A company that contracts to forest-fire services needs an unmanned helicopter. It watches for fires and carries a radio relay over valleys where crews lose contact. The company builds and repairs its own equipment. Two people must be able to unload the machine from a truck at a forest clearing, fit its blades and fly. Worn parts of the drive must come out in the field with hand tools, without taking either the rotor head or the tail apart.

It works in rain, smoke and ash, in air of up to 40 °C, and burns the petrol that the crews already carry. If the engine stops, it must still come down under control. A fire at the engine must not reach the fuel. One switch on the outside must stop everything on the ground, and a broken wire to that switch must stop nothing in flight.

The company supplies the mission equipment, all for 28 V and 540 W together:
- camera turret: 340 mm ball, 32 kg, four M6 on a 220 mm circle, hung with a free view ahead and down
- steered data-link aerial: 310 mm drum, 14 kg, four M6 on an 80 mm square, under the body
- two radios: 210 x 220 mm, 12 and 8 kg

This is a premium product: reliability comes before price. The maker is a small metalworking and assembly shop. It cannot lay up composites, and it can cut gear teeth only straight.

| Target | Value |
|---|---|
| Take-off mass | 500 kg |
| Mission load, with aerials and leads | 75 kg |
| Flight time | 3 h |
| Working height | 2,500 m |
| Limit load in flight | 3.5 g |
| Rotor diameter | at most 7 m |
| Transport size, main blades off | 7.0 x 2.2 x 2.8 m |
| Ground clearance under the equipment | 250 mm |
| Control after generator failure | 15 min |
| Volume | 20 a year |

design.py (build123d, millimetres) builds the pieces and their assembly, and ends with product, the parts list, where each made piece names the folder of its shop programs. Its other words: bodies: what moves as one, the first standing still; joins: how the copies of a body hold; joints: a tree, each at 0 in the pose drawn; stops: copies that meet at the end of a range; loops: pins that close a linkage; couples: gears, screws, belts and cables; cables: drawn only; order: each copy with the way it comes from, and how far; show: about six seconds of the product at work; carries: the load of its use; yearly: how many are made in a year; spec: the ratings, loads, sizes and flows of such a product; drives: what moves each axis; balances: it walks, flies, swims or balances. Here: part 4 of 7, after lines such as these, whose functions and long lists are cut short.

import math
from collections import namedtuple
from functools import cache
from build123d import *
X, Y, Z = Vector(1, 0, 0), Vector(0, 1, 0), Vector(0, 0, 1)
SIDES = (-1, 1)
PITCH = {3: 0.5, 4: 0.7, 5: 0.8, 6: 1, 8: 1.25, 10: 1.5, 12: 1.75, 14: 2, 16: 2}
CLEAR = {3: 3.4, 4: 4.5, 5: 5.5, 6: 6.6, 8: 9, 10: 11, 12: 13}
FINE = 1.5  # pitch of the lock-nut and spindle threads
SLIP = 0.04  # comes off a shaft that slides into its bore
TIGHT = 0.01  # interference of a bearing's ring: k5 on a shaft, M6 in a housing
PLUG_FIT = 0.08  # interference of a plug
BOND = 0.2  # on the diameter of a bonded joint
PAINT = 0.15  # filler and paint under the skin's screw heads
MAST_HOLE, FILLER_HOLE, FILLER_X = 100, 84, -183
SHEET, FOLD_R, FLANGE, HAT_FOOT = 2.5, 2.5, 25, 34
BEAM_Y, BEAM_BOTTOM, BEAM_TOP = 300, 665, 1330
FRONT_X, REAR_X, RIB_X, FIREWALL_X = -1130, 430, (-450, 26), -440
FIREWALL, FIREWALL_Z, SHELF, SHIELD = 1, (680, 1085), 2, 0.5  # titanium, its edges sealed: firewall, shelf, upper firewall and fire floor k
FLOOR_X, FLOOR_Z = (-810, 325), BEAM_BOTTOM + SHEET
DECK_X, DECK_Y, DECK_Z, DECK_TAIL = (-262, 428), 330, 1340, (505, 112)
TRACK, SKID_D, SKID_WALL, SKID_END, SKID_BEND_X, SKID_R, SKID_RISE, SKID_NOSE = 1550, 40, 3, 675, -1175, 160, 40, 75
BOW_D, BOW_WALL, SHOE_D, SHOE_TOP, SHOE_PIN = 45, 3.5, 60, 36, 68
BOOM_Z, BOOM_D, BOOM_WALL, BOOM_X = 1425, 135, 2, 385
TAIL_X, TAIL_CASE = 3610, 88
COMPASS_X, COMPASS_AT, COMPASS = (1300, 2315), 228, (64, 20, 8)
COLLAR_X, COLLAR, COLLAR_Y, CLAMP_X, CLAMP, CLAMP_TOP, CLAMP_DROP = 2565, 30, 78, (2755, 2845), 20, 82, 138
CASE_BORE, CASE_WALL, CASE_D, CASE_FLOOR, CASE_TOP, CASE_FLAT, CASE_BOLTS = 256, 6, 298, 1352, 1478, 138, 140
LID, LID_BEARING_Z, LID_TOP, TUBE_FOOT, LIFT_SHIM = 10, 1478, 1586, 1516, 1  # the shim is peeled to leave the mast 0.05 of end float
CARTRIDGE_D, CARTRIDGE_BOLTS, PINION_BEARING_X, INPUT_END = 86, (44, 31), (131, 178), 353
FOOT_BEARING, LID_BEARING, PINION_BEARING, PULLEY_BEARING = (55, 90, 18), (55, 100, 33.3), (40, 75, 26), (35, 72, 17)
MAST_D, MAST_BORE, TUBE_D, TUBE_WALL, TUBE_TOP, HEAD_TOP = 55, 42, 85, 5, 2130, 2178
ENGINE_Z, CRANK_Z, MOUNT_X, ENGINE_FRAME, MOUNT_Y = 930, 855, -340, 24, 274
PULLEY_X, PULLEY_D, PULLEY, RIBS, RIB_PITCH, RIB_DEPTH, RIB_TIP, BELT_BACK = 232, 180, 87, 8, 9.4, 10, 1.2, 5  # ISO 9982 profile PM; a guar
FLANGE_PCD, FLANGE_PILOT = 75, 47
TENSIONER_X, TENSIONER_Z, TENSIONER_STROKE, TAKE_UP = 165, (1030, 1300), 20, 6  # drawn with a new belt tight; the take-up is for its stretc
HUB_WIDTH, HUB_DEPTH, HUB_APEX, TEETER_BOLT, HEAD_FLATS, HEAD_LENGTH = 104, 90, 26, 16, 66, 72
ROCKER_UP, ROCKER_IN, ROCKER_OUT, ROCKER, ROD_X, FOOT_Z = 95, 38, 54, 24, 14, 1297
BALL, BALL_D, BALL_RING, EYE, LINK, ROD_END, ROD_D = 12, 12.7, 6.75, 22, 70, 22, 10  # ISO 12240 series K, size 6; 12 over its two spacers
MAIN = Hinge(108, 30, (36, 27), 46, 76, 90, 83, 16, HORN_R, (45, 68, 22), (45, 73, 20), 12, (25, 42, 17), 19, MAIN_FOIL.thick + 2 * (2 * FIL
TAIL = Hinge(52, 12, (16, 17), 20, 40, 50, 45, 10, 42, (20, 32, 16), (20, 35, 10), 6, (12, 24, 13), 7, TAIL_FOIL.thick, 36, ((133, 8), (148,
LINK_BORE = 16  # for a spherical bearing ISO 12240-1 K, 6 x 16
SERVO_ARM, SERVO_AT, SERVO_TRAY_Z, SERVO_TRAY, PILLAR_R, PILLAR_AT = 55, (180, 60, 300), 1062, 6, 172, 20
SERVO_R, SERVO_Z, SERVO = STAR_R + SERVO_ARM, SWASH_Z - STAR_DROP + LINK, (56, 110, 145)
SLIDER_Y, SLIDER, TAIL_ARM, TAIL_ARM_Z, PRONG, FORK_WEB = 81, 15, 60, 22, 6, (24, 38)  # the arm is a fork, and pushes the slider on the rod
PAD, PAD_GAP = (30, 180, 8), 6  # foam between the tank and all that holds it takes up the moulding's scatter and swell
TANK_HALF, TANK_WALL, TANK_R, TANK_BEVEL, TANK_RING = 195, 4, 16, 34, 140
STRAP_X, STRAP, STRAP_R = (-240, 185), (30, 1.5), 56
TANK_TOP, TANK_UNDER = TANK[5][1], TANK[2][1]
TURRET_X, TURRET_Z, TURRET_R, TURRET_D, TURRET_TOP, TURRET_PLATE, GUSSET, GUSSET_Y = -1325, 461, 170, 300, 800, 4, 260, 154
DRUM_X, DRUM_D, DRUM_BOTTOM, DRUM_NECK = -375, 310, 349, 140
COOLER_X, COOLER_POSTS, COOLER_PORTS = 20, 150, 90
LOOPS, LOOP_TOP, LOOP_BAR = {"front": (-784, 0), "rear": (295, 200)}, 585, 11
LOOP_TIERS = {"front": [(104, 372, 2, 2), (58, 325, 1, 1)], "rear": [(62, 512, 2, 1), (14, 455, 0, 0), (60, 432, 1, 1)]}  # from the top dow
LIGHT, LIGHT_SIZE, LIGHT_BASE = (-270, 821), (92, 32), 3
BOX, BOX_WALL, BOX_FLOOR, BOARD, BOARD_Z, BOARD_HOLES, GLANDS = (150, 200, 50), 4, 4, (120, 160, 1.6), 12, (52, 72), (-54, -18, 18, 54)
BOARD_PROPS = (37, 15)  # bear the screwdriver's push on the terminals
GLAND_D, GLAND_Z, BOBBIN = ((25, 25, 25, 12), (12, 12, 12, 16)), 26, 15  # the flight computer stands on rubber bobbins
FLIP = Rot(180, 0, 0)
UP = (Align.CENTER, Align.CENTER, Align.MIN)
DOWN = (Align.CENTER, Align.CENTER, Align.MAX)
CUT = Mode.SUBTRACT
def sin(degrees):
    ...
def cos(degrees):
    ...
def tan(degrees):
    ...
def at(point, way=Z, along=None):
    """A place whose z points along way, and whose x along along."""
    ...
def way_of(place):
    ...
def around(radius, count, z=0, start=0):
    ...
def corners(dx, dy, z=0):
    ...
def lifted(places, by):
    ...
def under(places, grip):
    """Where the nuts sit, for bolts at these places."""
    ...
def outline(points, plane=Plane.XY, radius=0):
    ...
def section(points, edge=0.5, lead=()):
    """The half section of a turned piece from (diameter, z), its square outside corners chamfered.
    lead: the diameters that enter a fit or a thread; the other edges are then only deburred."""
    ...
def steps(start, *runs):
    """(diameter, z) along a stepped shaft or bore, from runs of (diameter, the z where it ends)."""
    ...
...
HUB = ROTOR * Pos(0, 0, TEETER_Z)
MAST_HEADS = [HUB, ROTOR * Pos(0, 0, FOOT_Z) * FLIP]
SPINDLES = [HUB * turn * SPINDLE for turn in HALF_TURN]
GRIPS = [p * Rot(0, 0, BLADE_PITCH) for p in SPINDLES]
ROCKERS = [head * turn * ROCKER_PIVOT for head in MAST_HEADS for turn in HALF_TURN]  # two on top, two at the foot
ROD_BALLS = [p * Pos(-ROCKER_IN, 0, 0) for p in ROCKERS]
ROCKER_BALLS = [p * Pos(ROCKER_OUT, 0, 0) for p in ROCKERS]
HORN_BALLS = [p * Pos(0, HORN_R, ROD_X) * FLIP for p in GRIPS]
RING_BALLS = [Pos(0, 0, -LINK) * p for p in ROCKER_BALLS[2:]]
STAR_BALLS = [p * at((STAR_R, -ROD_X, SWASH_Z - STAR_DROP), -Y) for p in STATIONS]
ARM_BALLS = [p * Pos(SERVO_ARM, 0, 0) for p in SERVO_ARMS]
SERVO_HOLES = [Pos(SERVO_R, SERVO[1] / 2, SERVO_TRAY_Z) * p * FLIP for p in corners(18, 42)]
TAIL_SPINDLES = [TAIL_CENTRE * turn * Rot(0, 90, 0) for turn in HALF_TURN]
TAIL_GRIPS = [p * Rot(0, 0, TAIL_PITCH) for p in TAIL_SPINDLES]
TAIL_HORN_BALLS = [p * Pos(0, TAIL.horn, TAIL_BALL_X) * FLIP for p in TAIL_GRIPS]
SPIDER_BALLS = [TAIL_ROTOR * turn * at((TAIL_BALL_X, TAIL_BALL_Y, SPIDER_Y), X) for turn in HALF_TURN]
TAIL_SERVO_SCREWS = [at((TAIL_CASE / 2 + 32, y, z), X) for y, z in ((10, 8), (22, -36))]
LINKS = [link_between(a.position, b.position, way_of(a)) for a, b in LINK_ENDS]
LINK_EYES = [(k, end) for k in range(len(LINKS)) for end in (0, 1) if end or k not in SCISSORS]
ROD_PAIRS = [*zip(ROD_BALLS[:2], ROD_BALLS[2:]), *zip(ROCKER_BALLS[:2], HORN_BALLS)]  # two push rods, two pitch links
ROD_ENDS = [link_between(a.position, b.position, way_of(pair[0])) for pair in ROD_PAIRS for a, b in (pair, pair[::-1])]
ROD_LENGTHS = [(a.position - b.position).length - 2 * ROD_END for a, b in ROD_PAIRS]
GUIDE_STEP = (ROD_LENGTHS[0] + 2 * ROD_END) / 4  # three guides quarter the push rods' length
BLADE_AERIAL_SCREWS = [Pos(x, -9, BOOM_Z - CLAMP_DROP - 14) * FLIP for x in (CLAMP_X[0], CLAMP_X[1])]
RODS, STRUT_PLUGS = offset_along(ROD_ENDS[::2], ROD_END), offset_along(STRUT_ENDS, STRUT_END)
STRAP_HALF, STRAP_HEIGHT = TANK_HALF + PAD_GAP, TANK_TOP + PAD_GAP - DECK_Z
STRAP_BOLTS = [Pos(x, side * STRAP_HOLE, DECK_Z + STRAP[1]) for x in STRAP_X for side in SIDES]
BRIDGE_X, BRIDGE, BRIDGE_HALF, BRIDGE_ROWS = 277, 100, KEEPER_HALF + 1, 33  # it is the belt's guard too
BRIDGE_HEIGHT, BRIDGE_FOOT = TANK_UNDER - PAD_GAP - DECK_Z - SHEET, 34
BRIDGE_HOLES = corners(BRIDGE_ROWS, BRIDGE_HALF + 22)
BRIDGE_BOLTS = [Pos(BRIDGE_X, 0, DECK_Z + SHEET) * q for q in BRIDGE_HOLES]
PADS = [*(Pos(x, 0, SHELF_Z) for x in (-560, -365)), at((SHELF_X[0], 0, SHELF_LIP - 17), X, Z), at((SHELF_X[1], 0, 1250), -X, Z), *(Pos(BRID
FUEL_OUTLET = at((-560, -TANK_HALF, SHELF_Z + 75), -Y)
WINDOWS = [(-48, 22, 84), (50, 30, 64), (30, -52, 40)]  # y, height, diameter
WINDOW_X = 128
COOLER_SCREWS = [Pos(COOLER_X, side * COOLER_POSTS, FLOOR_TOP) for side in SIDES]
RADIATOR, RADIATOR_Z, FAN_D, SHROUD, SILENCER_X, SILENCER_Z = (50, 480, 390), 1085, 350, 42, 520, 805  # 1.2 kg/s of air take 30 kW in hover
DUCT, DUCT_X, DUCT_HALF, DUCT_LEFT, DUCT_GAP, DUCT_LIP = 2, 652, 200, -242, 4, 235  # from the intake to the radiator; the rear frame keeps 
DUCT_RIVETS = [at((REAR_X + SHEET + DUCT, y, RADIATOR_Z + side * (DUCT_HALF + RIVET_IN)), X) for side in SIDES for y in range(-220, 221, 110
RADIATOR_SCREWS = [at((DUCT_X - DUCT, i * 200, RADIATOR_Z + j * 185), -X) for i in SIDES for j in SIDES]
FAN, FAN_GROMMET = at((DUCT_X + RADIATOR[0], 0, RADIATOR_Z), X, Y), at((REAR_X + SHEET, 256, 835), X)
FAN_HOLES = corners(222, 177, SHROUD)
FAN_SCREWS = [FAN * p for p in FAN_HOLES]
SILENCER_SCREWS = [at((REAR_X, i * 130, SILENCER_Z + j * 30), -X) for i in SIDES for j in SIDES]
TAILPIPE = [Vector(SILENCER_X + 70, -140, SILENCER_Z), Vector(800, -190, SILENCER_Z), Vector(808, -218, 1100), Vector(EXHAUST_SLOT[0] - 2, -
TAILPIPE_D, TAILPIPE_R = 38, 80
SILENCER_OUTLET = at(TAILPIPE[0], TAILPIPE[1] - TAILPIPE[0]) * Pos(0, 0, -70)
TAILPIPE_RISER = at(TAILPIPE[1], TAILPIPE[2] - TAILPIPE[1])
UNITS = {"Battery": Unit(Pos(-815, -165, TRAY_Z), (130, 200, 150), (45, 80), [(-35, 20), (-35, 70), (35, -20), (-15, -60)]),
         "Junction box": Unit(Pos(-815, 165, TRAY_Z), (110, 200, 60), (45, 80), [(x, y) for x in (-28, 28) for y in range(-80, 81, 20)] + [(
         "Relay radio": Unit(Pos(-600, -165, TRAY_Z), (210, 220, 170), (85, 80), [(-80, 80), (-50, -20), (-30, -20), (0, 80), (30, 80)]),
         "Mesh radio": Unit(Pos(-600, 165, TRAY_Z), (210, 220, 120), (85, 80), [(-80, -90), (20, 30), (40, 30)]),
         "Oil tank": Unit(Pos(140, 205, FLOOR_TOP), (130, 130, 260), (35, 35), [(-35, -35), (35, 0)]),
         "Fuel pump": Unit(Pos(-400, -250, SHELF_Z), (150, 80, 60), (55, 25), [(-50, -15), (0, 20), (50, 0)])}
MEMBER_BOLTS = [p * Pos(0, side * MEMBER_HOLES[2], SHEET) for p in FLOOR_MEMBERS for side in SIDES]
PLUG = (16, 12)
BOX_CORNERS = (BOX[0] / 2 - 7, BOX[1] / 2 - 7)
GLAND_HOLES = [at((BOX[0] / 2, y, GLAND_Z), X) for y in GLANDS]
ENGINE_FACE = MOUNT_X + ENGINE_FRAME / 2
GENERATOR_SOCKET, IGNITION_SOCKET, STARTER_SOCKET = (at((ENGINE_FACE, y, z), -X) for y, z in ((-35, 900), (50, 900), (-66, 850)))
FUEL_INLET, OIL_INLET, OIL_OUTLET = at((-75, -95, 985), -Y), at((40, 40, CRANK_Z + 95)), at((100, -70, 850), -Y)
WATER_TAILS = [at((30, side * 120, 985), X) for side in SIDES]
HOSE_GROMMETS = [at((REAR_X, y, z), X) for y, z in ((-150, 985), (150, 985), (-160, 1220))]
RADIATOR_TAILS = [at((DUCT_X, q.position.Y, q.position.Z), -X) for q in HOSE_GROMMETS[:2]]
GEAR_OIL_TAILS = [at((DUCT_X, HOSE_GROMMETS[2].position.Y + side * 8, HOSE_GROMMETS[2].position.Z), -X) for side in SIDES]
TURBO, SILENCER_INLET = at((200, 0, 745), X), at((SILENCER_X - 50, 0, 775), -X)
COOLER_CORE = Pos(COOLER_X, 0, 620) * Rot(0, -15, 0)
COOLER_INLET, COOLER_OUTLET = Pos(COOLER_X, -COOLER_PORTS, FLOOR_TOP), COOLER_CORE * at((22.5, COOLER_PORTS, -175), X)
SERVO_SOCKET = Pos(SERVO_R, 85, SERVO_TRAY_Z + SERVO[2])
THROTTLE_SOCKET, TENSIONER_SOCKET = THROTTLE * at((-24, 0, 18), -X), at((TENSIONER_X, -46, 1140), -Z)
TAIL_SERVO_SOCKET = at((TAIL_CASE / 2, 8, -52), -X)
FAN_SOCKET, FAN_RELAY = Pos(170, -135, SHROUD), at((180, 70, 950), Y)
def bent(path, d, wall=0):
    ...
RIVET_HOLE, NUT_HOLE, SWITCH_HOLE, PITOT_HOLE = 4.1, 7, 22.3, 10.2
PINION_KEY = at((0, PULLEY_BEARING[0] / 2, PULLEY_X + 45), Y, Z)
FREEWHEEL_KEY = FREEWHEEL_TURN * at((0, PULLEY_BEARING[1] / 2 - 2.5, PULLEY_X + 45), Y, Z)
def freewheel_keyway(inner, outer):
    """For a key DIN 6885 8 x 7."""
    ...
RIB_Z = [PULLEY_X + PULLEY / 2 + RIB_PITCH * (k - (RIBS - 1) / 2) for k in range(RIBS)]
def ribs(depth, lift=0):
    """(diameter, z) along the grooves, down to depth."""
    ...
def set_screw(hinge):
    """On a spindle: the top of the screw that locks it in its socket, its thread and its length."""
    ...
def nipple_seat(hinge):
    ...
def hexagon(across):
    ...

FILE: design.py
def make_tank_bridge():
    with BuildPart() as p:
        extrude(hat(BRIDGE_HALF, BRIDGE_HEIGHT, BRIDGE_FOOT, SHEET, FOLD_R, Plane.YZ), BRIDGE / 2, both=True)
        pierce(BRIDGE_HOLES, CLEAR[6], 5)
    return p.part


def make_tailpipe():
    with BuildPart() as p:
        with BuildLine() as path:
            FilletPolyline(*TAILPIPE, radius=TAILPIPE_R)
        bent(path.wire(), TAILPIPE_D, 1.5)
    return p.part


def make_box(glands):
    (length, width, height), screws = BOX, corners(*BOX_CORNERS)
    with BuildPart() as p:
        block((-length / 2, length / 2), (-width / 2, width / 2), (0, height), 7)
        with BuildSketch(Plane.XY.offset(BOX_FLOOR)) as s:
            Rectangle(length - 2 * BOX_WALL, width - 2 * BOX_WALL)
            with Locations(*corners(length / 2, width / 2)):
                Rectangle(30, 30, mode=CUT)
            fillet(s.vertices(), 5)
        extrude(amount=height, mode=CUT)
        boss(corners(*BOARD_HOLES, BOX_FLOOR) + [Pos(BOARD_PROPS[0], side * BOARD_PROPS[1], BOX_FLOOR) for side in SIDES], 7, BOARD_Z - BOX_FLOOR)
        tap(corners(*BOARD_HOLES, BOARD_Z), 3, 7)
        tap([Pos(0, 0, height) * q for q in screws], 4, 11)
        tap([q * FLIP for q in screws], 5, 11)
        for hole, d in zip(GLAND_HOLES, glands):
            drill([hole], d, BOX_WALL)
    return p.part


def make_box_lid():
    with BuildPart() as p:
        block((-BOX[0] / 2, BOX[0] / 2), (-BOX[1] / 2, BOX[1] / 2), (0, SHEET), 7)
        pierce(corners(*BOX_CORNERS), CLEAR[4])
    return p.part


def make_board():
    with BuildPart() as p:
        block((-BOARD[0] / 2, BOARD[0] / 2), (-BOARD[1] / 2, BOARD[1] / 2), (0, BOARD[2]))
        pierce(corners(*BOARD_HOLES), 3.2)
    return p.part


# ---------------------------------------------------------------- Bought units, by their outside

def plugs(places, d=PLUG[0], height=PLUG[1]):
    boss(places, d, height)


def make_engine():
    with BuildPart() as p:
        bar((ENGINE_FACE, -260), 112, (CRANK_Z - 88, CRANK_Z + 138), 18)
        bar((-260, 70), 95, (CRANK_Z - 95, CRANK_Z + 95), 45)
        bar((70, KEEPER_X), 70, (CRANK_Z - 60, ENGINE_Z + 65), 40)
        bar((-260, -190), 45, (CRANK_Z + 80, THROTTLE.position.Z), 6)
        bar((-190, -10), 95, (CRANK_Z + 85, 1010), 22)
        barrels = [at((x + 15 * side, side * 90, CRANK_Z), Y * side) for side in SIDES for x in (-165, -40)]
        with Locations(*barrels):
            add(revolve(turned(steps(0, (92, 20), (118, 106), (92, 115)), edge=0), Axis.Z, mode=Mode.PRIVATE))
            add(extrude(outline([(-57, -58), (57, -58), (57, 58), (-57, 58)], Plane.XY.offset(110), 16), 86, mode=Mode.PRIVATE))
        for side in SIDES:
            bar((-215, 60), 18, (CRANK_Z - 92, CRANK_Z - 56), 17, side * 235)
            boss([at((-200, side * 120, 985), X)], 52, 230)
            boss([at((TENSIONER_X, side * 13, TENSIONER_Z[0]), Y * side)], 28, 9)
            block((TENSIONER_X - 14, TENSIONER_X + 14), sorted((side * 13, side * 22)), (ENGINE_Z + 60, TENSIONER_Z[0]))
        boss([at((45, -235, CRANK_Z - 76), Y)], 28, 470)
        bar((40, 150), 28, (725, CRANK_Z - 50), 20)
        boss([TURBO * FLIP], 120, 70)
        plugs([TURBO], 40, 20)
        plugs(WATER_TAILS, 25, 25)
        plugs([GENERATOR_SOCKET, IGNITION_SOCKET, STARTER_SOCKET, FAN_RELAY, OIL_INLET, OIL_OUTLET])
        plugs([FUEL_INLET], 10, 65)
        pierce([at((TENSIONER_X, 0, TENSIONER_Z[0]), Y)], 10.1, 25)
        drill([ENGINE_AXIS * Pos(0, 0, KEEPER_X)], 45.1, 30)
        drill(lifted(KEEPER_SCREWS, -KEEPER_WALL), 6, 14)
        drill([q * Pos(0, 0, -ENGINE_FRAME) for q in ENGINE_BOLTS], 10, 25)
        drill([THROTTLE], 8.1, 15)
        drill([THROTTLE * q * Pos(0, 0, -5) for q in THROTTLE_HOLES], 4, 12)
    return p.part


THROTTLE_HOLES = [Pos(0, side * 30, 5) for side in SIDES]


def make_engine_flange():
    with BuildPart() as p:
        revolve(turned(steps(182.1, (45, 218), (100, PULLEY_X), (FLANGE_PILOT - SLIP, PULLEY_X + 10))), Axis.Z)
        drill(around(FLANGE_PCD / 2, 6, PULLEY_X), 8, 14)
    return p.part


def make_engine_mount():
    with BuildPart() as p:
        extrude(lever((-45, 12), (0, 30), (45, 12)), 5, dir=Z)
        boss([FLIP], 50, BEAM_OUT - MOUNT_Y - 0.1)
        pierce([Pos()], 22, 40)
        pierce([Pos(side * 45, 0) for side in SIDES], CLEAR[8])
    return p.part


def make_throttle_servo():
    with BuildPart() as p:
        block((-24, 24), (-16, 16), (0, 30), 4)
        block((-8, 8), (-38, 38), (0, 5), 4)
        plugs([THROTTLE.inverse() * THROTTLE_SOCKET * Pos(0, 0, -1)], 10)
        drill([FLIP], 14.1, 10)
        pierce(THROTTLE_HOLES, CLEAR[4], 6)
    return p.part


def make_throttle_shaft():
    with BuildPart() as p:
        revolve(turned(steps(-14, (8, 0.1), (14, 9.9))), Axis.Z)
    return p.part


def eye(z):
    boss([at((TENSIONER_X, -12.9, z), Y)], 24, 25.8)
    pierce([at((TENSIONER_X, 0, z), Y)], 10.05, 15)


def make_tensioner():
    low, high = TENSIONER_Z
    with BuildPart() as p:
        block((TENSIONER_X - 23, TENSIONER_X + 23), (-69, 23), (high - 65, high - 25), 21)
        block((TENSIONER_X - 10, TENSIONER_X + 10), (-12, 12), (high - 25, high))
        boss([Pos(TENSIONER_X, 0, low + 80)], 44, high - low - 140)
        boss([TENSIONER_SOCKET * FLIP], 42, 100)
        plugs([TENSIONER_SOCKET], 12)
        drill([Pos(TENSIONER_X, 0, low + 80) * FLIP], 20.1, 80 + TENSIONER_STROKE)
        eye(high)
    return p.part


def make_tensioner_rod():
    with BuildPart() as p:
        boss([Pos(TENSIONER_X, 0, TENSIONER_Z[0])], 20, 160)
        eye(TENSIONER_Z[0])
    return p.part


def make_belt():
    """About the upper pulley's axis, the lower pulley along +x."""
    span, edge = BOOM_Z - ENGINE_Z, RIB_PITCH * RIBS / 2
    ring = [(PULLEY_D + 2 * BELT_BACK, RIB_Z[0] + RIB_PITCH * (RIBS - 1) / 2 + side * edge) for side in (1, -1)]
    face = section([*ring, (PULLEY_D, ring[1][1]), *ribs(RIB_DEPTH - 1.5), (PULLEY_D, ring[0][1])], 0).face()
    with BuildPart() as p:
        for turn, end in zip(HALF_TURN, (span, 0)):
            start = Pos(end, 0) * turn * Rot(0, 0, -90) * face
            add(Solid.revolve(start, 180, Axis((end, 0, 0), Z)))
            add(Solid.extrude(start, X * (span - 2 * end)))
    return p.part

def make_freewheel():
    bore, seat, _ = PULLEY_BEARING
    with BuildPart() as p:
        revolve(turned(steps(0, (seat, 50)), bore), Axis.Z)
        block((-5, 5), (0, bore / 2 + 3.3), (0, 50), mode=CUT)
        extrude(freewheel_keyway(seat / 2 - 2.5, seat), 50, dir=Z, mode=CUT)
    return p.part


def make_gear_pump():
    length, width, height = GEAR_PUMP_SIZE
    with BuildPart() as p:
        block((-length / 2, length / 2), (-width / 2, width / 2), (0, height), 8)
        plugs([*GEAR_PUMP_TAILS, GEAR_PUMP_SOCKET], 10)
        drill([q * FLIP for q in GEAR_PUMP_HOLES], 6, 14)
    return p.part


def make_servo():
    with BuildPart() as p:
        block((SERVO_R - SERVO[0] / 2, SERVO_R + SERVO[0] / 2), (0, SERVO[1]), (SERVO_TRAY_Z, SERVO_TRAY_Z + SERVO[2]), 6)
        plugs([SERVO_SOCKET])
        drill([at((SERVO_R, 0, SERVO_Z), -Y)], 22.1, 14)
        drill(SERVO_HOLES, 6, 14)
    return p.part


def make_servo_shaft(across, arm, thread):
    """The arm sits from z = 0 to arm."""
    with BuildPart() as p:
        revolve(turned(steps(-15.9, (across + 8, -2.1), (across + 4, 0))), Axis.Z)
        extrude(hexagon(across - 0.02), arm, dir=Z)
        drill([Pos(0, 0, arm)], thread, 14)
    return p.part


def make_tail_servo():
    with BuildPart() as p:
        bar((TAIL_CASE / 2, TAIL_CASE / 2 + 32), 48.5, (-58, TAIL_ARM_Z - 2), 4, 48.5)
        plugs([TAIL_SERVO_SOCKET], 10)
        drill([Pos(TAIL_ARM, SLIDER_Y, TAIL_ARM_Z - 2)], 17.1, 14)
        drill(TAIL_SERVO_SCREWS, CLEAR[5], 32)
    return p.part


def zone(radius, low, high):
    """The half section of a ball between two planes."""
    spot = lambda z: (math.sqrt(radius ** 2 - z ** 2), z)
    with BuildSketch(Plane.XZ) as s:
        with BuildLine():
            ThreePointArc(spot(low), spot((low + high) / 2), spot(high))
            Polyline(spot(high), (0, high), (0, low), spot(low))
        make_face()
    return s.sketch


def make_ball(d, width, bore, shoulder):
    with BuildPart() as p:
        half = min(width, math.sqrt(d ** 2 - shoulder ** 2)) / 2
        revolve(zone(d / 2, -half, half), Axis.Z)
        if 2 * half < width:
            Cylinder(shoulder / 2, width)
        pierce([Pos()], bore, width)
    return p.part


def make_ball_seat(d, outside, width, shank=0, reach=0):
    """A spherical bearing's outer ring; with a shank, a rod end. Its lining is two cones that touch the ball"""
    with BuildPart() as p:
        Cylinder(outside / 2, width)
        if shank:
            boss([at((outside / 2 - 2, 0, 0), X)], shank, reach - outside / 2 + 2)
        waist = (d + 0.04) / cos(10)
        revolve(turned([(waist - width * tan(10), -width / 2), (waist, 0), (waist - width * tan(10), width / 2)], edge=0), Axis.Z, mode=CUT)
    return p.part


TURRET, TURRET_NECK, TURRET_CHEEK = Pos(TURRET_X, 0, TURRET_Z), 668, 112
TURRET_AXIS = at((0, 0, 0), Y, X)


def make_turret_base():
    pads = around(110, 4, TURRET_TOP, 45)
    with BuildPart() as p:
        revolve(section([(200.1, TURRET_NECK), *steps(TURRET_NECK, (TURRET_D, TURRET_TOP - 6), (22, TURRET_TOP + 14)), (0, TURRET_TOP + 14), (0, TURRET_NECK + 30), (200.1, TURRET_NECK + 30)], 2), Axis.Z)
        boss([q * FLIP for q in pads], 30, 6)
        drill(pads, 6, 15)
    return p.part


def make_turret_yoke():
    top, across = TURRET_NECK - TURRET_Z, TURRET_AXIS * Rot(0, 0, 90)
    room = [(2 * math.sqrt((TURRET_R + 4) ** 2 - y * y), y) for y in (-TURRET_CHEEK, -78, -40, 0, 40, 78, TURRET_CHEEK)]
    with BuildPart() as p:
        revolve(turned([(250, 60), (TURRET_D - 10, 125), (TURRET_D - 10, top - 0.5), (200, top - 0.5), (200, top + 29.9)], edge=0), Axis.Z)
        revolve(across * turned(room, edge=0), Axis.Y, mode=CUT)
        for side in SIDES:
            revolve(across * zone(TURRET_R + 1, *sorted((side * TURRET_CHEEK, side * (TURRET_R - 5)))), Axis.Y)
        pierce([TURRET_AXIS], 60.1, TURRET_CHEEK + 20)
    return p.part


WINDOW_PLACES = [at((-WINDOW_X, y, z), -X) for y, z, _ in WINDOWS]


def make_turret_ball():
    with BuildPart() as p:
        add(TURRET_AXIS * revolve(zone(TURRET_R, 1 - TURRET_CHEEK, TURRET_CHEEK - 1), Axis.Z, mode=Mode.PRIVATE))
        boss([TURRET_AXIS * Pos(0, 0, -TURRET_CHEEK - 19.9)], 60, 2 * TURRET_CHEEK + 39.8)
        for place, (*_, d) in zip(WINDOW_PLACES, WINDOWS):
            drill([place * Pos(0, 0, 60)], d, 60)
    return p.part


def make_window(d):
    with BuildPart() as p:
        boss([Pos()], d, 4)
    return p.part


def make_drum():
    with BuildPart() as p:
        boss([Pos(0, 0, DRUM_BOTTOM)], DRUM_D, 628 - DRUM_BOTTOM)
        fillet(p.edges().sort_by(Axis.Z)[0], 22)
        boss([Pos(0, 0, 628)], DRUM_NECK, FLOOR_Z - 628)
        plugs([Pos(0, 0, FLOOR_Z)], 20)
        drill(corners(40, 40, FLOOR_Z), 6, 14)
    return p.part


def make_oil_cooler():
    with BuildPart() as p:
        with Locations(COOLER_CORE):
            Box(45, 380, 185, align=DOWN)
            with Locations(*((x, 0, -z) for x in (-22.5, 22.5) for z in range(25, 170, 15))):
                Box(8, 330, 9, mode=CUT)
        boss([Pos(COOLER_X, side * COOLER_POSTS, 610) for side in SIDES], 30, FLOOR_Z - 610)
        boss([Pos(0, 0, -60) * COOLER_INLET], PLUG[0], 60 + PLUG[1])
        plugs([COOLER_OUTLET])
        drill([Pos(0, 0, -SHEET) * q for q in COOLER_SCREWS], 8, 18)
    return p.part


def make_loop_aerial(which):
    """Frames of bars, each hung on the bottom bar of the one above."""
    tiers = LOOP_TIERS[which]
    with BuildPart() as p:
        with BuildSketch(Plane.XZ):
            for (width, bottom, across, down), top in zip(tiers, (LOOP_TOP, *(tier[1] + LOOP_BAR for tier in tiers))):
                with Locations((0, (top + bottom) / 2)):
                    RectangleRounded(width, top - bottom, min(14, width / 4))
                    if across:
                        pitch = (width - LOOP_BAR) / across, (top - bottom - LOOP_BAR) / down
                        with GridLocations(*pitch, across, down):
                            RectangleRounded(pitch[0] - LOOP_BAR, pitch[1] - LOOP_BAR, 5, mode=CUT)
        extrude(amount=7, both=True)
        block((-22, 22), (-12, 12), (LOOP_TOP - 10, FLOOR_Z), 10)
        plugs([Pos(0, 0, FLOOR_Z)], 9)
        drill([Pos(side * 14, 0, FLOOR_Z) for side in SIDES], 6, 14)
    return p.part


def half_round(*edges):
    """What rises from the light's base: an outline on one side of its x axis, turned half way round."""
    add(Solid.revolve(Pos(0, 0, LIGHT_BASE) * Face(Wire(edges)), 180, Axis((0, 0, LIGHT_BASE), X)))


def make_position_light():
    """A teardrop base, and the hood that tapers aft from its lens."""
    length, width = LIGHT_SIZE
    hood = [(0, 0), (0, width / 2 - 3), (length / 2 - 4, 3), (length / 2 - 2, 0)]
    with BuildPart() as p:
        extrude(lever(((width - length) / 2, width / 2), (0, width / 2 - 1), (length / 2 - 5, 5), plane=Plane.XY.offset(0.1)), LIGHT_BASE - 0.1, dir=Z)
        half_round(*map(Edge.make_line, hood, hood[1:] + hood[:1]))
        boss([Pos(0, 0, 1) * FLIP], 7.9, 13)
    return p.part


def make_position_lens():
    length, width = LIGHT_SIZE
    r, centre = width / 2 - 4, (width - length) / 2
    rim = [(centre, r), (0, r), (0, 0), (centre - r, 0)]
    with BuildPart() as p:
        half_round(Edge.make_three_point_arc(rim[-1], (centre - r * cos(45), r * sin(45)), rim[0]), *map(Edge.make_line, rim, rim[1:]))
    return p.part


def make_satellite_aerial():
    with BuildPart() as p:
        revolve(turned([(102, 0), (102, 6), (84, 14), (40, 18)], edge=0), Axis.Z)
    return p.part


def make_spike_aerial():
    with BuildPart() as p:
        revolve(turned([(102, 0), (102, 5), (56, 10), (50, 24), (28, 70), (10, 115)], edge=0), Axis.Z)
    return p.part


BLADE_AERIAL = Pos(sum(CLAMP_X) / 2, -9, BOOM_Z - CLAMP_DROP)
BLADE_AERIAL_SOCKETS = [at((-58, side * 6, -7), -X) for side in SIDES]


def make_blade_aerial():
    with BuildPart() as p:
        with BuildSketch(Plane.XZ):
            with Locations((0, -150)):
                RectangleRounded(78, 296, 9)
        extrude(amount=8, both=True)
        block((-58, 58), (-14, 14), (-14, 0), 3)
        plugs(BLADE_AERIAL_SOCKETS, 9)
        drill([BLADE_AERIAL.inverse() * q for q in BLADE_AERIAL_SCREWS], CLEAR[6], 14)
    return p.part


def make_radiator():
    with BuildPart() as p:
        bar((DUCT_X, FAN.position.X), RADIATOR[1] / 2, (RADIATOR_Z - RADIATOR[2] / 2, RADIATOR_Z + RADIATOR[2] / 2), 10)
        with Locations(*((DUCT_X, 0, RADIATOR_Z + 14 * k) for k in range(-12, 13))):
            Box(2 * RADIATOR[0], RADIATOR[1] - 110, 11, mode=CUT)
        boss([q * FLIP for q in RADIATOR_TAILS + [at((DUCT_X, *tuple(HOSE_GROMMETS[2].position)[1:]), -X)]], 36, RADIATOR[0])
        plugs(RADIATOR_TAILS, 25, 25)
        plugs(GEAR_OIL_TAILS, 10)
        drill(lifted(RADIATOR_SCREWS, -DUCT), 6, 14)
        drill(lifted(FAN_SCREWS, -SHROUD), 6, 14)
    return p.part


def make_fan_frame():  # its shroud covers the whole core
    width, height = RADIATOR[1] / 2 - 4, RADIATOR[2] / 2 - 4
    with BuildPart() as p:
        block((-width, width), (-height, height), (0, SHROUD), 12)
        block((3 - width, width - 3), (3 - height, height - 3), (0, SHROUD - 3), 9, CUT)
        boss(lifted(FAN_HOLES, -SHROUD), 16, SHROUD)
        boss([Pos(0, 0, SHROUD)], FAN_D + 12, 60)
        drill([Pos(0, 0, SHROUD + 60)], FAN_D + 6, 63)
        with Locations((0, 0, SHROUD + 54)):
            Box(12, FAN_D + 10, 6, align=UP)
        for y in range(-168, 169, 14):  # the guard
            half = math.sqrt((FAN_D / 2 + 4.5) ** 2 - y * y)
            block((-half, half), (y - 1.5, y + 1.5), (SHROUD + 54, SHROUD + 60))
        boss([Pos(0, 0, SHROUD + 42)], 120, 50)
        drill([Pos(0, 0, SHROUD + 42) * FLIP], 12.1, 20)
        plugs([FAN_SOCKET])
        drill(FAN_HOLES, CLEAR[6], SHROUD)
    return p.part


def make_fan_wheel():
    with BuildPart() as p:
        revolve(turned(steps(SHROUD + 4, (120, SHROUD + 41), (12, SHROUD + 61.9))), Axis.Z)
        with Locations(*(q * Rot(28, 0, 0) for q in around(FAN_D / 2 - 63, 7, SHROUD + 22))):
            Box(120, 62, 2.5)
    return p.part


def make_compass():
    """Its foot is hollowed to the boom, and its lead goes in through the wall."""
    length, width, height = COMPASS
    with BuildPart() as p:
        block((-length / 2, length / 2), (-width / 2, width / 2), (-1, height), 6)
        fillet(p.edges().group_by(Axis.Z)[-1], 3)
        pierce([at((0, 0, -BOOM_D / 2), X)], BOOM_D + BOND / 2, length)
        boss([Pos(0, 0, 1) * FLIP], 8, 7)
    return p.part


def make_strap_liner():
    low = TANK_UNDER + STRAP_R - PAD_GAP - DECK_Z
    with BuildPart() as p:
        with BuildSketch(Plane.YZ):
            for sunk, mode in ((0, Mode.ADD), (PAD[2], CUT)):
                RectangleRounded(2 * (STRAP_HALF - sunk), 2 * (STRAP_HEIGHT - sunk), STRAP_R - sunk, mode=mode)
            Rectangle(2 * STRAP_HALF, 2 * low, mode=CUT)
            Rectangle(2 * STRAP_HALF, STRAP_HEIGHT, align=(Align.CENTER, Align.MAX), mode=CUT)
        extrude(amount=PAD[0] / 2, both=True)
    return p.part


def make_bobbin():
    with BuildPart() as p:
        revolve(turned(steps(0, (15, BOBBIN), (5, BOBBIN + 8))), Axis.Z)
        drill([FLIP], 5, 6.5)
    return p.part


def make_pad():
    with BuildPart() as p:
        Box(*PAD, align=UP)
    return p.part


def make_silencer():
    with BuildPart() as p:
        boss([at((SILENCER_X, -170, SILENCER_Z), Y)], 130, 340)
        chamfer(p.edges().filter_by(GeomType.CIRCLE), 7)
        for side in SIDES:
            bar((REAR_X + SHEET, SILENCER_X - 30), 10, (SILENCER_Z - 42, SILENCER_Z + 42), 4, side * 130)
        plugs([SILENCER_OUTLET], TAILPIPE_D - 3, 100)
        plugs([SILENCER_INLET], 40, 60)
        drill([Pos(SHEET, 0, 0) * q for q in SILENCER_SCREWS], 6, 14)
    return p.part


def make_unit(name):
    _, (length, width, height), holes, sockets = UNITS[name]
    with BuildPart() as p:
        block((-length / 2, length / 2), (-width / 2, width / 2), (0, height), 10)
        plugs([Pos(x, y, height) for x, y in sockets])
        drill([q * FLIP for q in corners(*holes)], 6, 14)
    return p.part


def make_round(outside, bore=0, edge=0):
    with BuildPart() as p:
        revolve(turned(outside, bore, edge), Axis.Z)
    return p.part


def make_race(seat, track, width):
    """A bearing's ring, chamfered on the diameter that it is seated by."""
    back = seat + math.copysign(1, track - seat)
    with BuildPart() as p:
        revolve(section([(back, 0), (seat, 0.5), (seat, width - 0.5), (back, width), (track, width), (track, 0)], 0), Axis.Z)
    return p.part


def make_key(width, height, length):
    with BuildPart() as p:
        with BuildSketch():
            SlotOverall(length, width)
        extrude(amount=height)
    return p.part


@cache
def make_standard(name):
    """A screw, nut, washer, rivet or pin, by its designation."""
    kind, size = name.split()
    d, length = [*map(float, size.lstrip("M").split("x")), 0][:2]
    with BuildPart() as p:
        if kind == "ISO4762":
            revolve(turned(steps(-length, (d, 0), (CAP_HEAD[d], d)), edge=0), Axis.Z)
            extrude(Pos(0, 0, 0.45 * d) * hexagon(SOCKET_KEY[d]), d, dir=Z, mode=CUT)
        elif kind == "ISO4026":
            revolve(turned(steps(-length, (d, 0)), edge=0.1 * d), Axis.Z)
            extrude(Pos(0, 0, -0.4 * d) * hexagon(d / 2), d, dir=Z, mode=CUT)
        elif kind == "ISO7380":
            head = 1.9 * d if d < 6 else 1.75 * d
            revolve(turned([(d, -length), (d, 0), (head, 0), (0.55 * head, 0.55 * d)], edge=0), Axis.Z)
            extrude(Pos(0, 0, 0.2 * d) * hexagon(0.6 * d), d, dir=Z, mode=CUT)
        elif kind in ("ISO7040", "ISO4035"):
            across, high, total = NUT[d] if kind == "ISO7040" else (NUT[d][0], d / 2, d / 2)
            extrude(hexagon(across), high, dir=Z)
            if total > high:
                boss([Pos()], 0.9 * across, total)
            pierce([Pos()], d, total)
        elif kind == "RIVET":
            revolve(turned([(3.3, -length - 2.4), (7, -length), *steps(-length, (d, 0)), (7, 0), (3.3, 2.4)], edge=0), Axis.Z)
        else:
            revolve({"ISO7089": lambda: turned(steps(0, (2 * d, WASHER[d][1])), WASHER[d][0], 0), "ISO2338": lambda: turned(steps(0, (d, length)))}[kind](), Axis.Z)
    return p.part


CAP_HEAD = {3: 5.5, 4: 7, 5: 8.5, 6: 10, 8: 13, 10: 16, 12: 18, 14: 21, 16: 24}
WASHER = {10: (10.5, 2), 12: (13, 2.5)}
SOCKET_KEY = {3: 2.5, 4: 3, 5: 4, 6: 5, 8: 6, 10: 8, 12: 10, 14: 12, 16: 14}
LOCK_NUT = {20: (32, 9.6, 1, 25), 25: (38, 10.5, FINE, 38), 35: (52, 11.3, FINE, 78), 40: (58, 12.3, FINE, 105), 60: (80, 14.5, 2, 205)}  # outside, width, pitch, grams
NUT = {6: (10, 5.2, 7), 8: (13, 6.8, 9.2), 10: (16, 8.4, 11.4), 12: (18, 10.8, 14.4), 14: (21, 12.8, 17), 16: (24, 14.8, 19.6)}


# ---------------------------------------------------------------- What is bought, and where it goes

Stock = namedtuple("Stock", "entry build places travel")
STOCK = {}


def stock(name, bought, build, places, grams=None, finish="steel", travel=20, **more):
    STOCK[name] = Stock({"bought": bought, "finish": finish, **({"grams": grams} if grams else {}), **more}, build, places, travel)


def fitted(name):
    piece = STOCK[name].build()
    return [place * piece for place in STOCK[name].places]


def thread(place, d, depth, male=False, pitch=None):
    """From a place down its z."""
    return {"male": male, "d": d, "pitch": pitch or PITCH[d], "from": list(place.position), "to": list((place * Pos(0, 0, -depth)).position)}


def tapped(places, d, depth, below=0):
    return [thread(p * Pos(0, 0, -below), d, depth) for p in places]


def along(d, start, end, male=True, pitch=None):
    return thread(Pos(0, 0, end), d, end - start, male, pitch)


def standard(name, size, places, travel=20):
    STOCK[name] = Stock({"bought": size}, lambda: make_standard(size), places, travel)


def screws(name, d, length, places, grip=0, head="ISO4762", plain=0):
    """With a grip, each has a stop nut; the others are set with thread locker. plain: the ground shank of a bolt that is loaded in shear."""
    size = f"{head} M{d}x{length}"
    if plain:
        stock(name, f"close-tolerance aircraft bolt M{d} x {length}, plain shank {plain}", lambda: make_standard(size), places, round(d * d * (length + 2 * d) / 162), travel=length, threads=[along(d, -length, -plain)])
    else:
        standard(name, size, places, length)
    if grip:
        standard(name + " nut", f"ISO7040 M{d}", under(places, grip), max(20, 1.75 * d))


def shoulder_screws(name, d, length, places):
    """ISO 7379, placed by the shoulder that it seats on."""
    size, reach, head, high = {8: (6, 11, 13, 5.5), 10: (8, 13, 16, 7)}[d]

    def build():
        with BuildPart() as p:
            revolve(turned(steps(-reach, (size, -2), (size - 1.6, 0), (d - 0.02, length), (head, length + high)), edge=0.3), Axis.Z)
            extrude(Pos(0, 0, length + 0.4 * high) * hexagon(d / 2), high, dir=Z, mode=CUT)
        return p.part
    stock(name, f"shoulder screw ISO 7379, {d} x {length}, M{size}", build, places, round(d * d * (length + 3 * d) / 162), travel=length + reach, threads=[along(size, -reach, -2)])


def bearing(name, bought, size, places, grams=None, under=0):
    """under: the bore's own tolerance, which grips a shaft of the nominal size."""
    bore, outside, width = size
    split = bore + 0.32 * (outside - bore)
    stock(name + " inner", bought, lambda: make_race(bore - under, split, width), places, grams and 0.4 * grams)
    stock(name + " outer", bought, lambda: make_race(outside, split + 0.4, width), places, grams and 0.6 * grams)


def thrust_bearing(name, bought, size, places, grams):
    bore, outside, width = size
    stock(name + " inner", bought, lambda: make_round(steps(width / 2, (outside - 0.4, width)), bore, 0.5), places, grams / 2)
    stock(name + " outer", bought, lambda: make_round(steps(0, (outside, width / 2)), bore + 1, 0.5), places, grams / 2)


def ring(name, bought, size, places, grams, finish="steel", edge=0, **more):
    stock(name, bought, lambda: make_round(steps(0, (size[1], size[2])), size[0], edge), places, grams, finish, **more)


def lock_nut(name, d, places):
    outside, width, pitch, grams = LOCK_NUT[d]
    ring(name, f"self-locking slotted nut GUK {d}, M{d} x {pitch}", (d, outside, width), places, grams, edge=0.5, threads=[along(d, 0, width, False, pitch)])


def on_axis(place, *heights):
    return [place * Pos(0, 0, z) for z in heights]


HERE, RUBBER = [Pos()], {"finish": "black rubber", "material": "rubber NBR"}
RED, WHITE, PALE, GREY, DARK = "#c01840 paint", "white paint", "#c4c8cf paint", "#8d9199 paint", "#2b2d33 paint"

# Frame and skin
standard("Floor rivet", "RIVET 4x5", FLOOR_RIVETS)
standard("Front rivet", "RIVET 4x5", FRONT_RIVETS + STIFFENER_ENDS)
screws("Gusset screw", 5, 12, GUSSET_BACK[:2] + lifted(GUSSET_BACK[2:], SHEET) + GUSSET_FOOT, head="ISO7380")
standard("Rear rivet", "RIVET 4x5", REAR_RIVETS)
standard("Duct rivet", "RIVET 4x4.5", DUCT_RIVETS)
screws("Rib screw", 5, 12, sum(RIB_SCREWS.values(), []), head="ISO7380")
standard("Tray rivet", "RIVET 4x5", TRAY_RIVETS)
standard("Shelf rivet", "RIVET 4x4.5", SHELF_RIVETS)
standard("Firewall rivet", "RIVET 4x3.5", FIREWALL_RIVETS + UPPER_WALL_RIVETS)
standard("Seam rivet", "RIVET 4x3", FIREWALL_TOP_RIVETS + UPPER_WALL_FOOT_RIVETS)
standard("Shield rivet", "RIVET 4x3", SHIELD_RIVETS)
standard("Bracket rivet", "RIVET 4x5", BRACKET_RIVETS)
screws("Fire floor screw", 5, 10, FIRE_FLOOR_SCREWS, head="ISO7380")
screws("Member bolt", 6, 16, MEMBER_BOLTS, 2 * SHEET)
standard("Plate rivet", "RIVET 4x6.5", PITOT_RIVETS)
stock("Rivet nut", "blind rivet nut M5 x 13, flat head", lambda: make_round(steps(-12, (NUT_HOLE, 0), (10, 1)), 5), SKIN_HOLES, 2, "zinc steel", threads=[along(5, -12, 1, False)])
screws("Belly screw", 5, 16, lifted(BELLY_SCREWS, PAINT), head="ISO7380")
screws("Panel screw", 5, 16, lifted(PANEL_SCREWS, PAINT), head="ISO7380")
screws("Tie screw", 5, 12, lifted(TIE_SCREWS, PAINT), head="ISO7380")
screws("Deck bolt", 8, 12, under(DECK_BOLTS, DECK_Z - BEAM_TOP + SHEET))
stock("Grommet", "firewall grommet 36 x 44", lambda: make_round(steps(-3, (45.5, 0), (44, FIREWALL), (52, FIREWALL + 3)), 36), FIREWALL_GROMMETS, 9, "black rubber", material="silicone")
stock("Hose grommet", "firewall grommet 36 x 44, thick panel", lambda: make_round(steps(-3, (45.5, 0), (44, SHEET), (52, SHEET + 3)), 36), HOSE_GROMMETS, 9, "black rubber", material="silicone")
stock("Floor grommet", "firewall grommet 36 x 44, thin panel", lambda: make_round(steps(-3, (45.5, 0), (44, SHIELD), (52, SHIELD + 3)), 36), FLOOR_GROMMETS, 9, "black rubber", material="silicone")
for name, place, wall in (("Fuel grommet", FUEL_GROMMET * Pos(0, 0, FIREWALL), FIREWALL), ("Fan grommet", FAN_GROMMET, SHEET)):
    stock(name, f"firewall grommet 11 x 16 x {wall}", lambda wall=wall: make_round(steps(-wall - 2, (17, -wall), (16, 0), (21, 2)), 11), [place], 1, "black rubber", material="silicone")
LAMP = "teardrop LED position light 92 x 32, 28 V 3 W, with a smoked lens"
stock("Position light", LAMP, make_position_light, LIGHTS, 35, WHITE)
stock("Position lens", LAMP, make_position_lens, LIGHTS, 10, "#3c1630 plastic", material="PC")

# Landing gear
screws("Saddle screw", 8, 20, SADDLE_SCREWS)
screws("Bow screw", 8, 30, CAP_SCREWS)
screws("Leg bolt", 8, 60, LEG_BOLTS, BOW_D)
screws("Skid bolt", 8, 70, SKID_BOLTS, SHOE_FLATS)
stock("Skid cap", "tube plug 40 x 3", lambda: make_round([*steps(-18, (SKID_D - 2 * SKID_WALL + PLUG_FIT, 0), (SKID_D, 3)), (32, 9), (14, 12)]), SKID_CAPS, 15, "white plastic", material="PA6")

# Engine, belt drive, cooling, exhaust and fuel
ENGINE = "turbocharged four-cylinder boxer aero engine 86 kW with 2.43:1 reduction gear, lagged exhaust and turbine, starter motor, 28 V 2.5 kW generator, 100 A fuse and fan relay"
stock("Engine", ENGINE, make_engine, HERE, 70000, "aluminium",
      threads=tapped(ENGINE_BOLTS, 10, 25, ENGINE_FRAME) + tapped(KEEPER_SCREWS, 6, 14, KEEPER_WALL) + tapped([THROTTLE * p for p in THROTTLE_HOLES], 4, 12, 5))
stock("Engine flange", ENGINE, make_engine_flange, [ENGINE_AXIS], 2000, threads=tapped(around(FLANGE_PCD / 2, 6, PULLEY_X), 8, 14))
screws("Engine screw", 10, 45, ENGINE_BOLTS)
screws("Pulley screw", 8, 25, PULLEY_SCREWS)
screws("Keeper screw", 6, 12, KEEPER_SCREWS)
stock("Engine mount", "flanged rubber engine mount 22 x 50 with steel sleeve", make_engine_mount, [at(p.position, way_of(p), X) for p in MOUNTS], 380, "blackened steel")
screws("Mount bolt", 8, 20, MOUNT_BOLTS, 5 + SHEET)
SMALL_SERVO = "brushless throttle servo 28 V 6 Nm, CAN, absolute encoder"
stock("Throttle servo", SMALL_SERVO, make_throttle_servo, [THROTTLE], 170, DARK)
stock("Throttle shaft", SMALL_SERVO, make_throttle_shaft, [THROTTLE], 20)
screws("Throttle screw", 4, 14, [THROTTLE * p for p in THROTTLE_HOLES])
ACTUATOR = "linear actuator 28 V 8 kN, worm and lead screw, self-locking, with limit switches and a force switch that keeps the belt's tension"
stock("Tensioner", ACTUATOR, make_tensioner, HERE, 1900, DARK)
stock("Tensioner rod", ACTUATOR, make_tensioner_rod, HERE, 400)
screws("Tensioner pin", 10, 60, lifted(TENSIONER_PINS, 2), 46)
standard("Tensioner washer", "ISO7089 M10", TENSIONER_PINS)
screws("Clevis screw", 8, 25, CLEVIS_SCREWS)
stock("Belt", "ribbed belt 8 PM, made to 1555 mm", make_belt, [INPUT], 1300, "black rubber", material="rubber CR")
stock("Radiator", "coolant radiator 480 x 390 x 50 with a gearbox-oil section, filled", make_radiator, HERE, 7500, DARK, threads=tapped(RADIATOR_SCREWS, 6, 14, DUCT) + tapped(FAN_SCREWS, 6, 14, SHROUD))
screws("Radiator screw", 6, 12, RADIATOR_SCREWS)
FAN_UNIT = "shrouded radiator fan 350 mm with brushless motor 28 V 600 W"
stock("Fan frame", FAN_UNIT, make_fan_frame, [FAN], 3200, "black plastic")
stock("Fan wheel", FAN_UNIT, make_fan_wheel, [FAN], 600, "black plastic")
screws("Fan screw", 6, 50, FAN_SCREWS)
stock("Silencer", "stainless silencer 130 x 340", make_silencer, HERE, 4200, "blackened steel", material="stainless steel 304", threads=tapped(SILENCER_SCREWS, 6, 14, SHEET))
screws("Silencer screw", 6, 12, SILENCER_SCREWS)
ring("Exhaust sleeve", "basalt exhaust wrap, wound to 38 x 46 x 180", (TAILPIPE_D - 1, 46, 180), on_axis(TAILPIPE_RISER, 85), 85, "grey plastic", material="fabric")  # keeps the heat off the skin and the fan
stock("Oil cooler", "oil cooler 380 x 185 x 45", make_oil_cooler, HERE, 2400, DARK, threads=tapped(COOLER_SCREWS, 8, 18, SHEET))
screws("Cooler screw", 8, 16, COOLER_SCREWS)
screws("Strap screw", 6, 12, STRAP_BOLTS + BRIDGE_BOLTS)
stock("Tank pad", "self-adhesive NBR foam strip 30 x 8 x 180", make_pad, PADS, 10, "black rubber", material="foam")
stock("Strap liner", "self-adhesive NBR foam strip 30 x 8 x 700", make_strap_liner, [Pos(x, 0, DECK_Z) for x in STRAP_X], 40, "black rubber", material="foam")
for name, d, place in (("Filler seal", 50, Pos(FILLER_X, 0, TANK_TOP + 24)), ("Outlet seal", 20, FUEL_OUTLET)):  # squeezed by a sixth between tank and stem
    stock(name, f"fuel tank bush {d - 6} x {d}, FKM", lambda d=d: make_round(steps(-8, (d + 3, -TANK_WALL - 0.6), (d + 0.6, 0), (d + 10, 2)), d - 6.6), [place], d / 4, "black rubber", material="rubber FKM")
stock("Filler cap", "filler cap 44 mm with bead and vent stub", lambda: make_round(steps(-12, (45.5, -8.5), (44, 2), (72, 20), (22, 32), (14, 70))), [Pos(FILLER_X, 0, TANK_TOP + 24)], 160, RED)
stock("Fuel outlet", "tank outlet 14 mm, expanded in its bush by a draw nut, with weighted pick-up, strainer and level sender", lambda: make_round(steps(-30, (14, -12), (15.5, -8.5), (14, 2), (32, 6), (10, 22)), 7), [FUEL_OUTLET], 60, "brass")

# Main gearbox
bearing("Mast bearing", "ball bearing 6011-2RS, 55 x 90 x 18", FOOT_BEARING, on_axis(Pos(), CASE_FLOOR - FOOT_BEARING[2], HEAD_TOP - FOOT_BEARING[2]), 390, under=TIGHT)
bearing("Lift bearing", "double-row angular contact ball bearing 3211-2RS, 55 x 100 x 33.3", LID_BEARING, on_axis(Pos(), LID_BEARING_Z), 1050, under=TIGHT)
ring("Lift shim", "laminated peel shim 55 x 68 x 1", (MAST_D + 0.2, 68, LIFT_SHIM), on_axis(Pos(), LID_BEARING_Z - LIFT_SHIM), 10)
bearing("Pinion bearing", "tapered roller bearing 33108, 40 x 75 x 26", PINION_BEARING, on_axis(INPUT, *PINION_BEARING_X), 500, under=TIGHT)
for k, x in enumerate((PULLEY_X + 3, PULLEY_X + PULLEY - PULLEY_BEARING[2])):
    ring(("Front", "Rear")[k] + " pulley bearing", "ball bearing 6207-2RS/C3, 35 x 72 x 17", PULLEY_BEARING, on_axis(INPUT, x), 290, edge=0.5)
stock("Freewheel", "sprag freewheel 35 x 72 x 50 with a keyway in each race, 700 Nm", make_freewheel, on_axis(INPUT, PULLEY_X + 20), 900)
stock("Freewheel key", "key DIN 6885 A 8 x 7 x 45", lambda: make_key(8, 7, 45), [INPUT * FREEWHEEL_KEY], 19)
stock("Pulley key", "key DIN 6885 A 10 x 8 x 45", lambda: make_key(10, 8, 45), lifted([INPUT * PINION_KEY], -5), 27)
lock_nut("Pinion nut", PINION_BEARING[0], on_axis(INPUT, PINION_BEARING_X[1] + PINION_BEARING[2]))
lock_nut("Pulley nut", PULLEY_BEARING[0], on_axis(INPUT, PULLEY_X + PULLEY))
screws("Pulley cover screw", 4, 12, [INPUT * p for p in lifted(COVER_SCREWS, 3)])
ring("Pinion seal", "shaft seal 38 x 75 x 8", (38, PINION_BEARING[1], 8), on_axis(INPUT, CARTRIDGE_END - 9), 40, **RUBBER)

ring("Mast seal", "shaft seal 55 x 80 x 8", (MAST_D, 80, 8), on_axis(Pos(), 1323), 35, edge=0.5, **RUBBER)
ring("Lid O-ring", "square-section sealing ring 251 x 2.8, NBR", (CASE_BORE - 5, CASE_BORE + 0.6, 2.8), on_axis(Pos(), CASE_TOP - 5.4), 8, **RUBBER)
ring("Cartridge O-ring", "square-section sealing ring 82.6 x 1.9, NBR", (CARTRIDGE_D - 3.4, CARTRIDGE_D + 0.4, 1.9), on_axis(INPUT, PINION_BEARING_X[0] + 1.45), 1, **RUBBER)
screws("Case screw", 8, 25, CASE_SCREWS)
screws("Lid screw", 8, 25, LID_SCREWS)
screws("Crown screw", 10, 25, CROWN_SCREWS)
screws("Cross bolt", 12, 85, CROSS_BOLTS, CROWN_FLATS, plain=CROWN_FLATS - 1)
screws("Cartridge screw", 8, 20, [INPUT * p for p in CARTRIDGE_HOLES])
screws("Tube screw", 6, 16, TUBE_SCREWS)
for name, bought, place, d, body in (("Sight glass", "oil sight glass M16 x 1.5", SIGHT_GLASS, 16, (22, 7)), ("Chip plug", "magnetic drain plug M12 x 1.5", CHIP_PLUG, 12, (18, 9)),
                                     ("Speed sensor", "Hall speed sensor M12 x 1.5", SPEED_SENSOR, 12, (16, 24)), ("Breather", "breather and filler plug M16 x 1.5", BREATHER, 16, (22, 20))):
    nose = 11 if place is SPEED_SENSOR else 10  # the sensor's face stands 0.9 from the crown's teeth
    stock(name, bought, lambda d=d, body=body, nose=nose: make_round(steps(-nose, (d, 0), body)), [place], 35, "brass", threads=[along(d, -nose, 0, pitch=FINE)])
stock("Oil nipple", "hose nipple M10 x 1 with bonded seal", lambda: make_round(steps(-6, (10, 0), (14, 6), (8, 22)), 4), OIL_PORTS, 15, "brass", threads=[along(10, -6, 0, pitch=1)])
stock("Gear oil pump", "two-stage gearbox oil pump with filter and temperature sender, 28 V 50 W, 6 l/min", make_gear_pump, [GEAR_PUMP], 1400, "aluminium", threads=tapped([p * FLIP for p in GEAR_PUMP_HOLES], 6, 14))
screws("Gear pump screw", 6, 20, GEAR_PUMP_SCREWS)

# Rotor head and controls
stock("Teeter bush", "flanged plain bush 16 x 20 x 19, PTFE lined", lambda: make_round(steps(HEAD_FLATS / 2 + 0.1, (26, HEAD_FLATS / 2 + 1.5), (20 + 2 * TIGHT, HUB_WIDTH / 2)), TEETER_BOLT + 0.04, 0.5),
      [HUB * at((0, 0, 0), Y * side) for side in SIDES], 19, "bronze")
standard("Teeter nut", "ISO7040 M12", [HUB * at((0, -HUB_WIDTH / 2 - 0.2, 0), -Y)])
screws("Foot bolt", TEETER_BOLT, 90, [MAST_HEADS[1] * at((0, HEAD_FLATS / 2, 0), Y)], HEAD_FLATS, plain=HEAD_FLATS - 1)
for name, hinge, spindles in (("Spindle screw", MAIN, SPINDLES), ("Tail spindle screw", TAIL, TAIL_SPINDLES)):
    place, d, length = set_screw(hinge)
    standard(name, f"ISO4026 M{d}x{length}", [p * place for p in spindles])
stock("Grease nipple", "grease nipple DIN 71412 A M6", lambda: make_round([*steps(-5, (6, 0), (8, 3), (4.5, 6)), (6.5, 7.5), (4, 10)]),
      [p * nipple_seat(hinge) for hinge, grips in ((MAIN, GRIPS), (TAIL, TAIL_GRIPS)) for p in grips], 3, threads=[along(6, -5, 0)])
bearing("Inboard bearing", "needle bearing NA4909-2RS, 45 x 68 x 22", MAIN.inboard, lifted(SPINDLES, stack(MAIN)[0] - 5), 270, under=TIGHT)
thrust_bearing("Thrust bearing", "roller thrust bearing 81209, 45 x 73 x 20", MAIN.thrust, lifted(SPINDLES, stack(MAIN)[1]), 300)
bearing("Outboard bearing", "needle bearing NA4905, 25 x 42 x 17", MAIN.outboard, lifted(SPINDLES, stack(MAIN)[3] + 1), 88, under=TIGHT)
bearing("Tail inboard bearing", "needle bearing NKI 20/16, 20 x 32 x 16", TAIL.inboard, lifted(TAIL_SPINDLES, stack(TAIL)[0] - 5), 48, under=TIGHT)
thrust_bearing("Tail thrust bearing", "roller thrust bearing 81104, 20 x 35 x 10", TAIL.thrust, lifted(TAIL_SPINDLES, stack(TAIL)[1]), 37)
bearing("Tail outboard bearing", "needle bearing NA4901, 12 x 24 x 13", TAIL.outboard, lifted(TAIL_SPINDLES, stack(TAIL)[3] + 1), 26, under=TIGHT)
for names, hinge, grips, lengths in ((("Blade bolt", "Lag bolt"), MAIN, GRIPS, (95, 90)), (("Tail blade bolt", "Tail lag bolt"), TAIL, TAIL_GRIPS, (48, 45))):
    for name, (z, d), length in zip(names, hinge.bolts, lengths):
        screws(name, d, length, [p * at((-hinge.across / 2, 0, z), -X) for p in grips], hinge.across, plain=hinge.across - 1)
ring("Rocker bush", "plain bush 8 x 12 x 24, PTFE lined", (8.04, 12 + 2 * TIGHT, ROCKER), lifted(ROCKERS, -ROCKER / 2), 12, "bronze")
shoulder_screws("Rocker pin", 8, 35, lifted(ROCKERS, -ROCKER / 2 - 0.2))
screws("Fork screw", 6, 25, lifted(ROD_BALLS + ROCKER_BALLS + ARM_BALLS, ROCKER / 2), plain=(ROCKER + BALL) // 2)
screws("Ball screw", 6, 25, lifted(HORN_BALLS + RING_BALLS + STAR_BALLS + SPIDER_BALLS + TAIL_HORN_BALLS, BALL / 2), plain=BALL - 1)
SMALL_BALL = lambda: make_ball(BALL_D, BALL, 6.05, 8)
SMALL_END, SMALL_JOINT, BIG_END = (f"{name}, series K, PTFE lined, with two misalignment spacers" for name in ("rod end M6 ISO 12240-4", "spherical bearing 6 x 16 ISO 12240-1", "rod end M10 ISO 12240-4"))
stock("Rod end", SMALL_END, lambda: make_ball_seat(BALL_D, 20, BALL_RING, 6, ROD_END + 14), ROD_ENDS, 14, threads=[thread(at((ROD_END + 14, 0, 0), X), 6, 22, True)])
stock("Rod end ball", SMALL_END, SMALL_BALL, [ball for ends in ROD_PAIRS for ball in ends], 4)
ring("Rod sleeve", "heat-shrink PTFE sleeve 10 x 12 x 60", (ROD_D - PLUG_FIT, 12, 60), [rod * Pos(0, 0, ROD_LENGTHS[0] / 2 + k * GUIDE_STEP - 30) for rod in RODS[:2] for k in (-1, 0, 1)], 5, "white plastic", material="PTFE")  # run between the guides and the mast's bore
standard("Rod nut", "ISO4035 M6", [p * at((ROD_END, 0, 0), -X) for p in ROD_ENDS])
stock("Link ring", SMALL_JOINT, lambda: make_ball_seat(BALL_D, LINK_BORE, BALL_RING), [LINKS[k] * Pos(LINK * end, 0, 0) for k, end in LINK_EYES], 4)
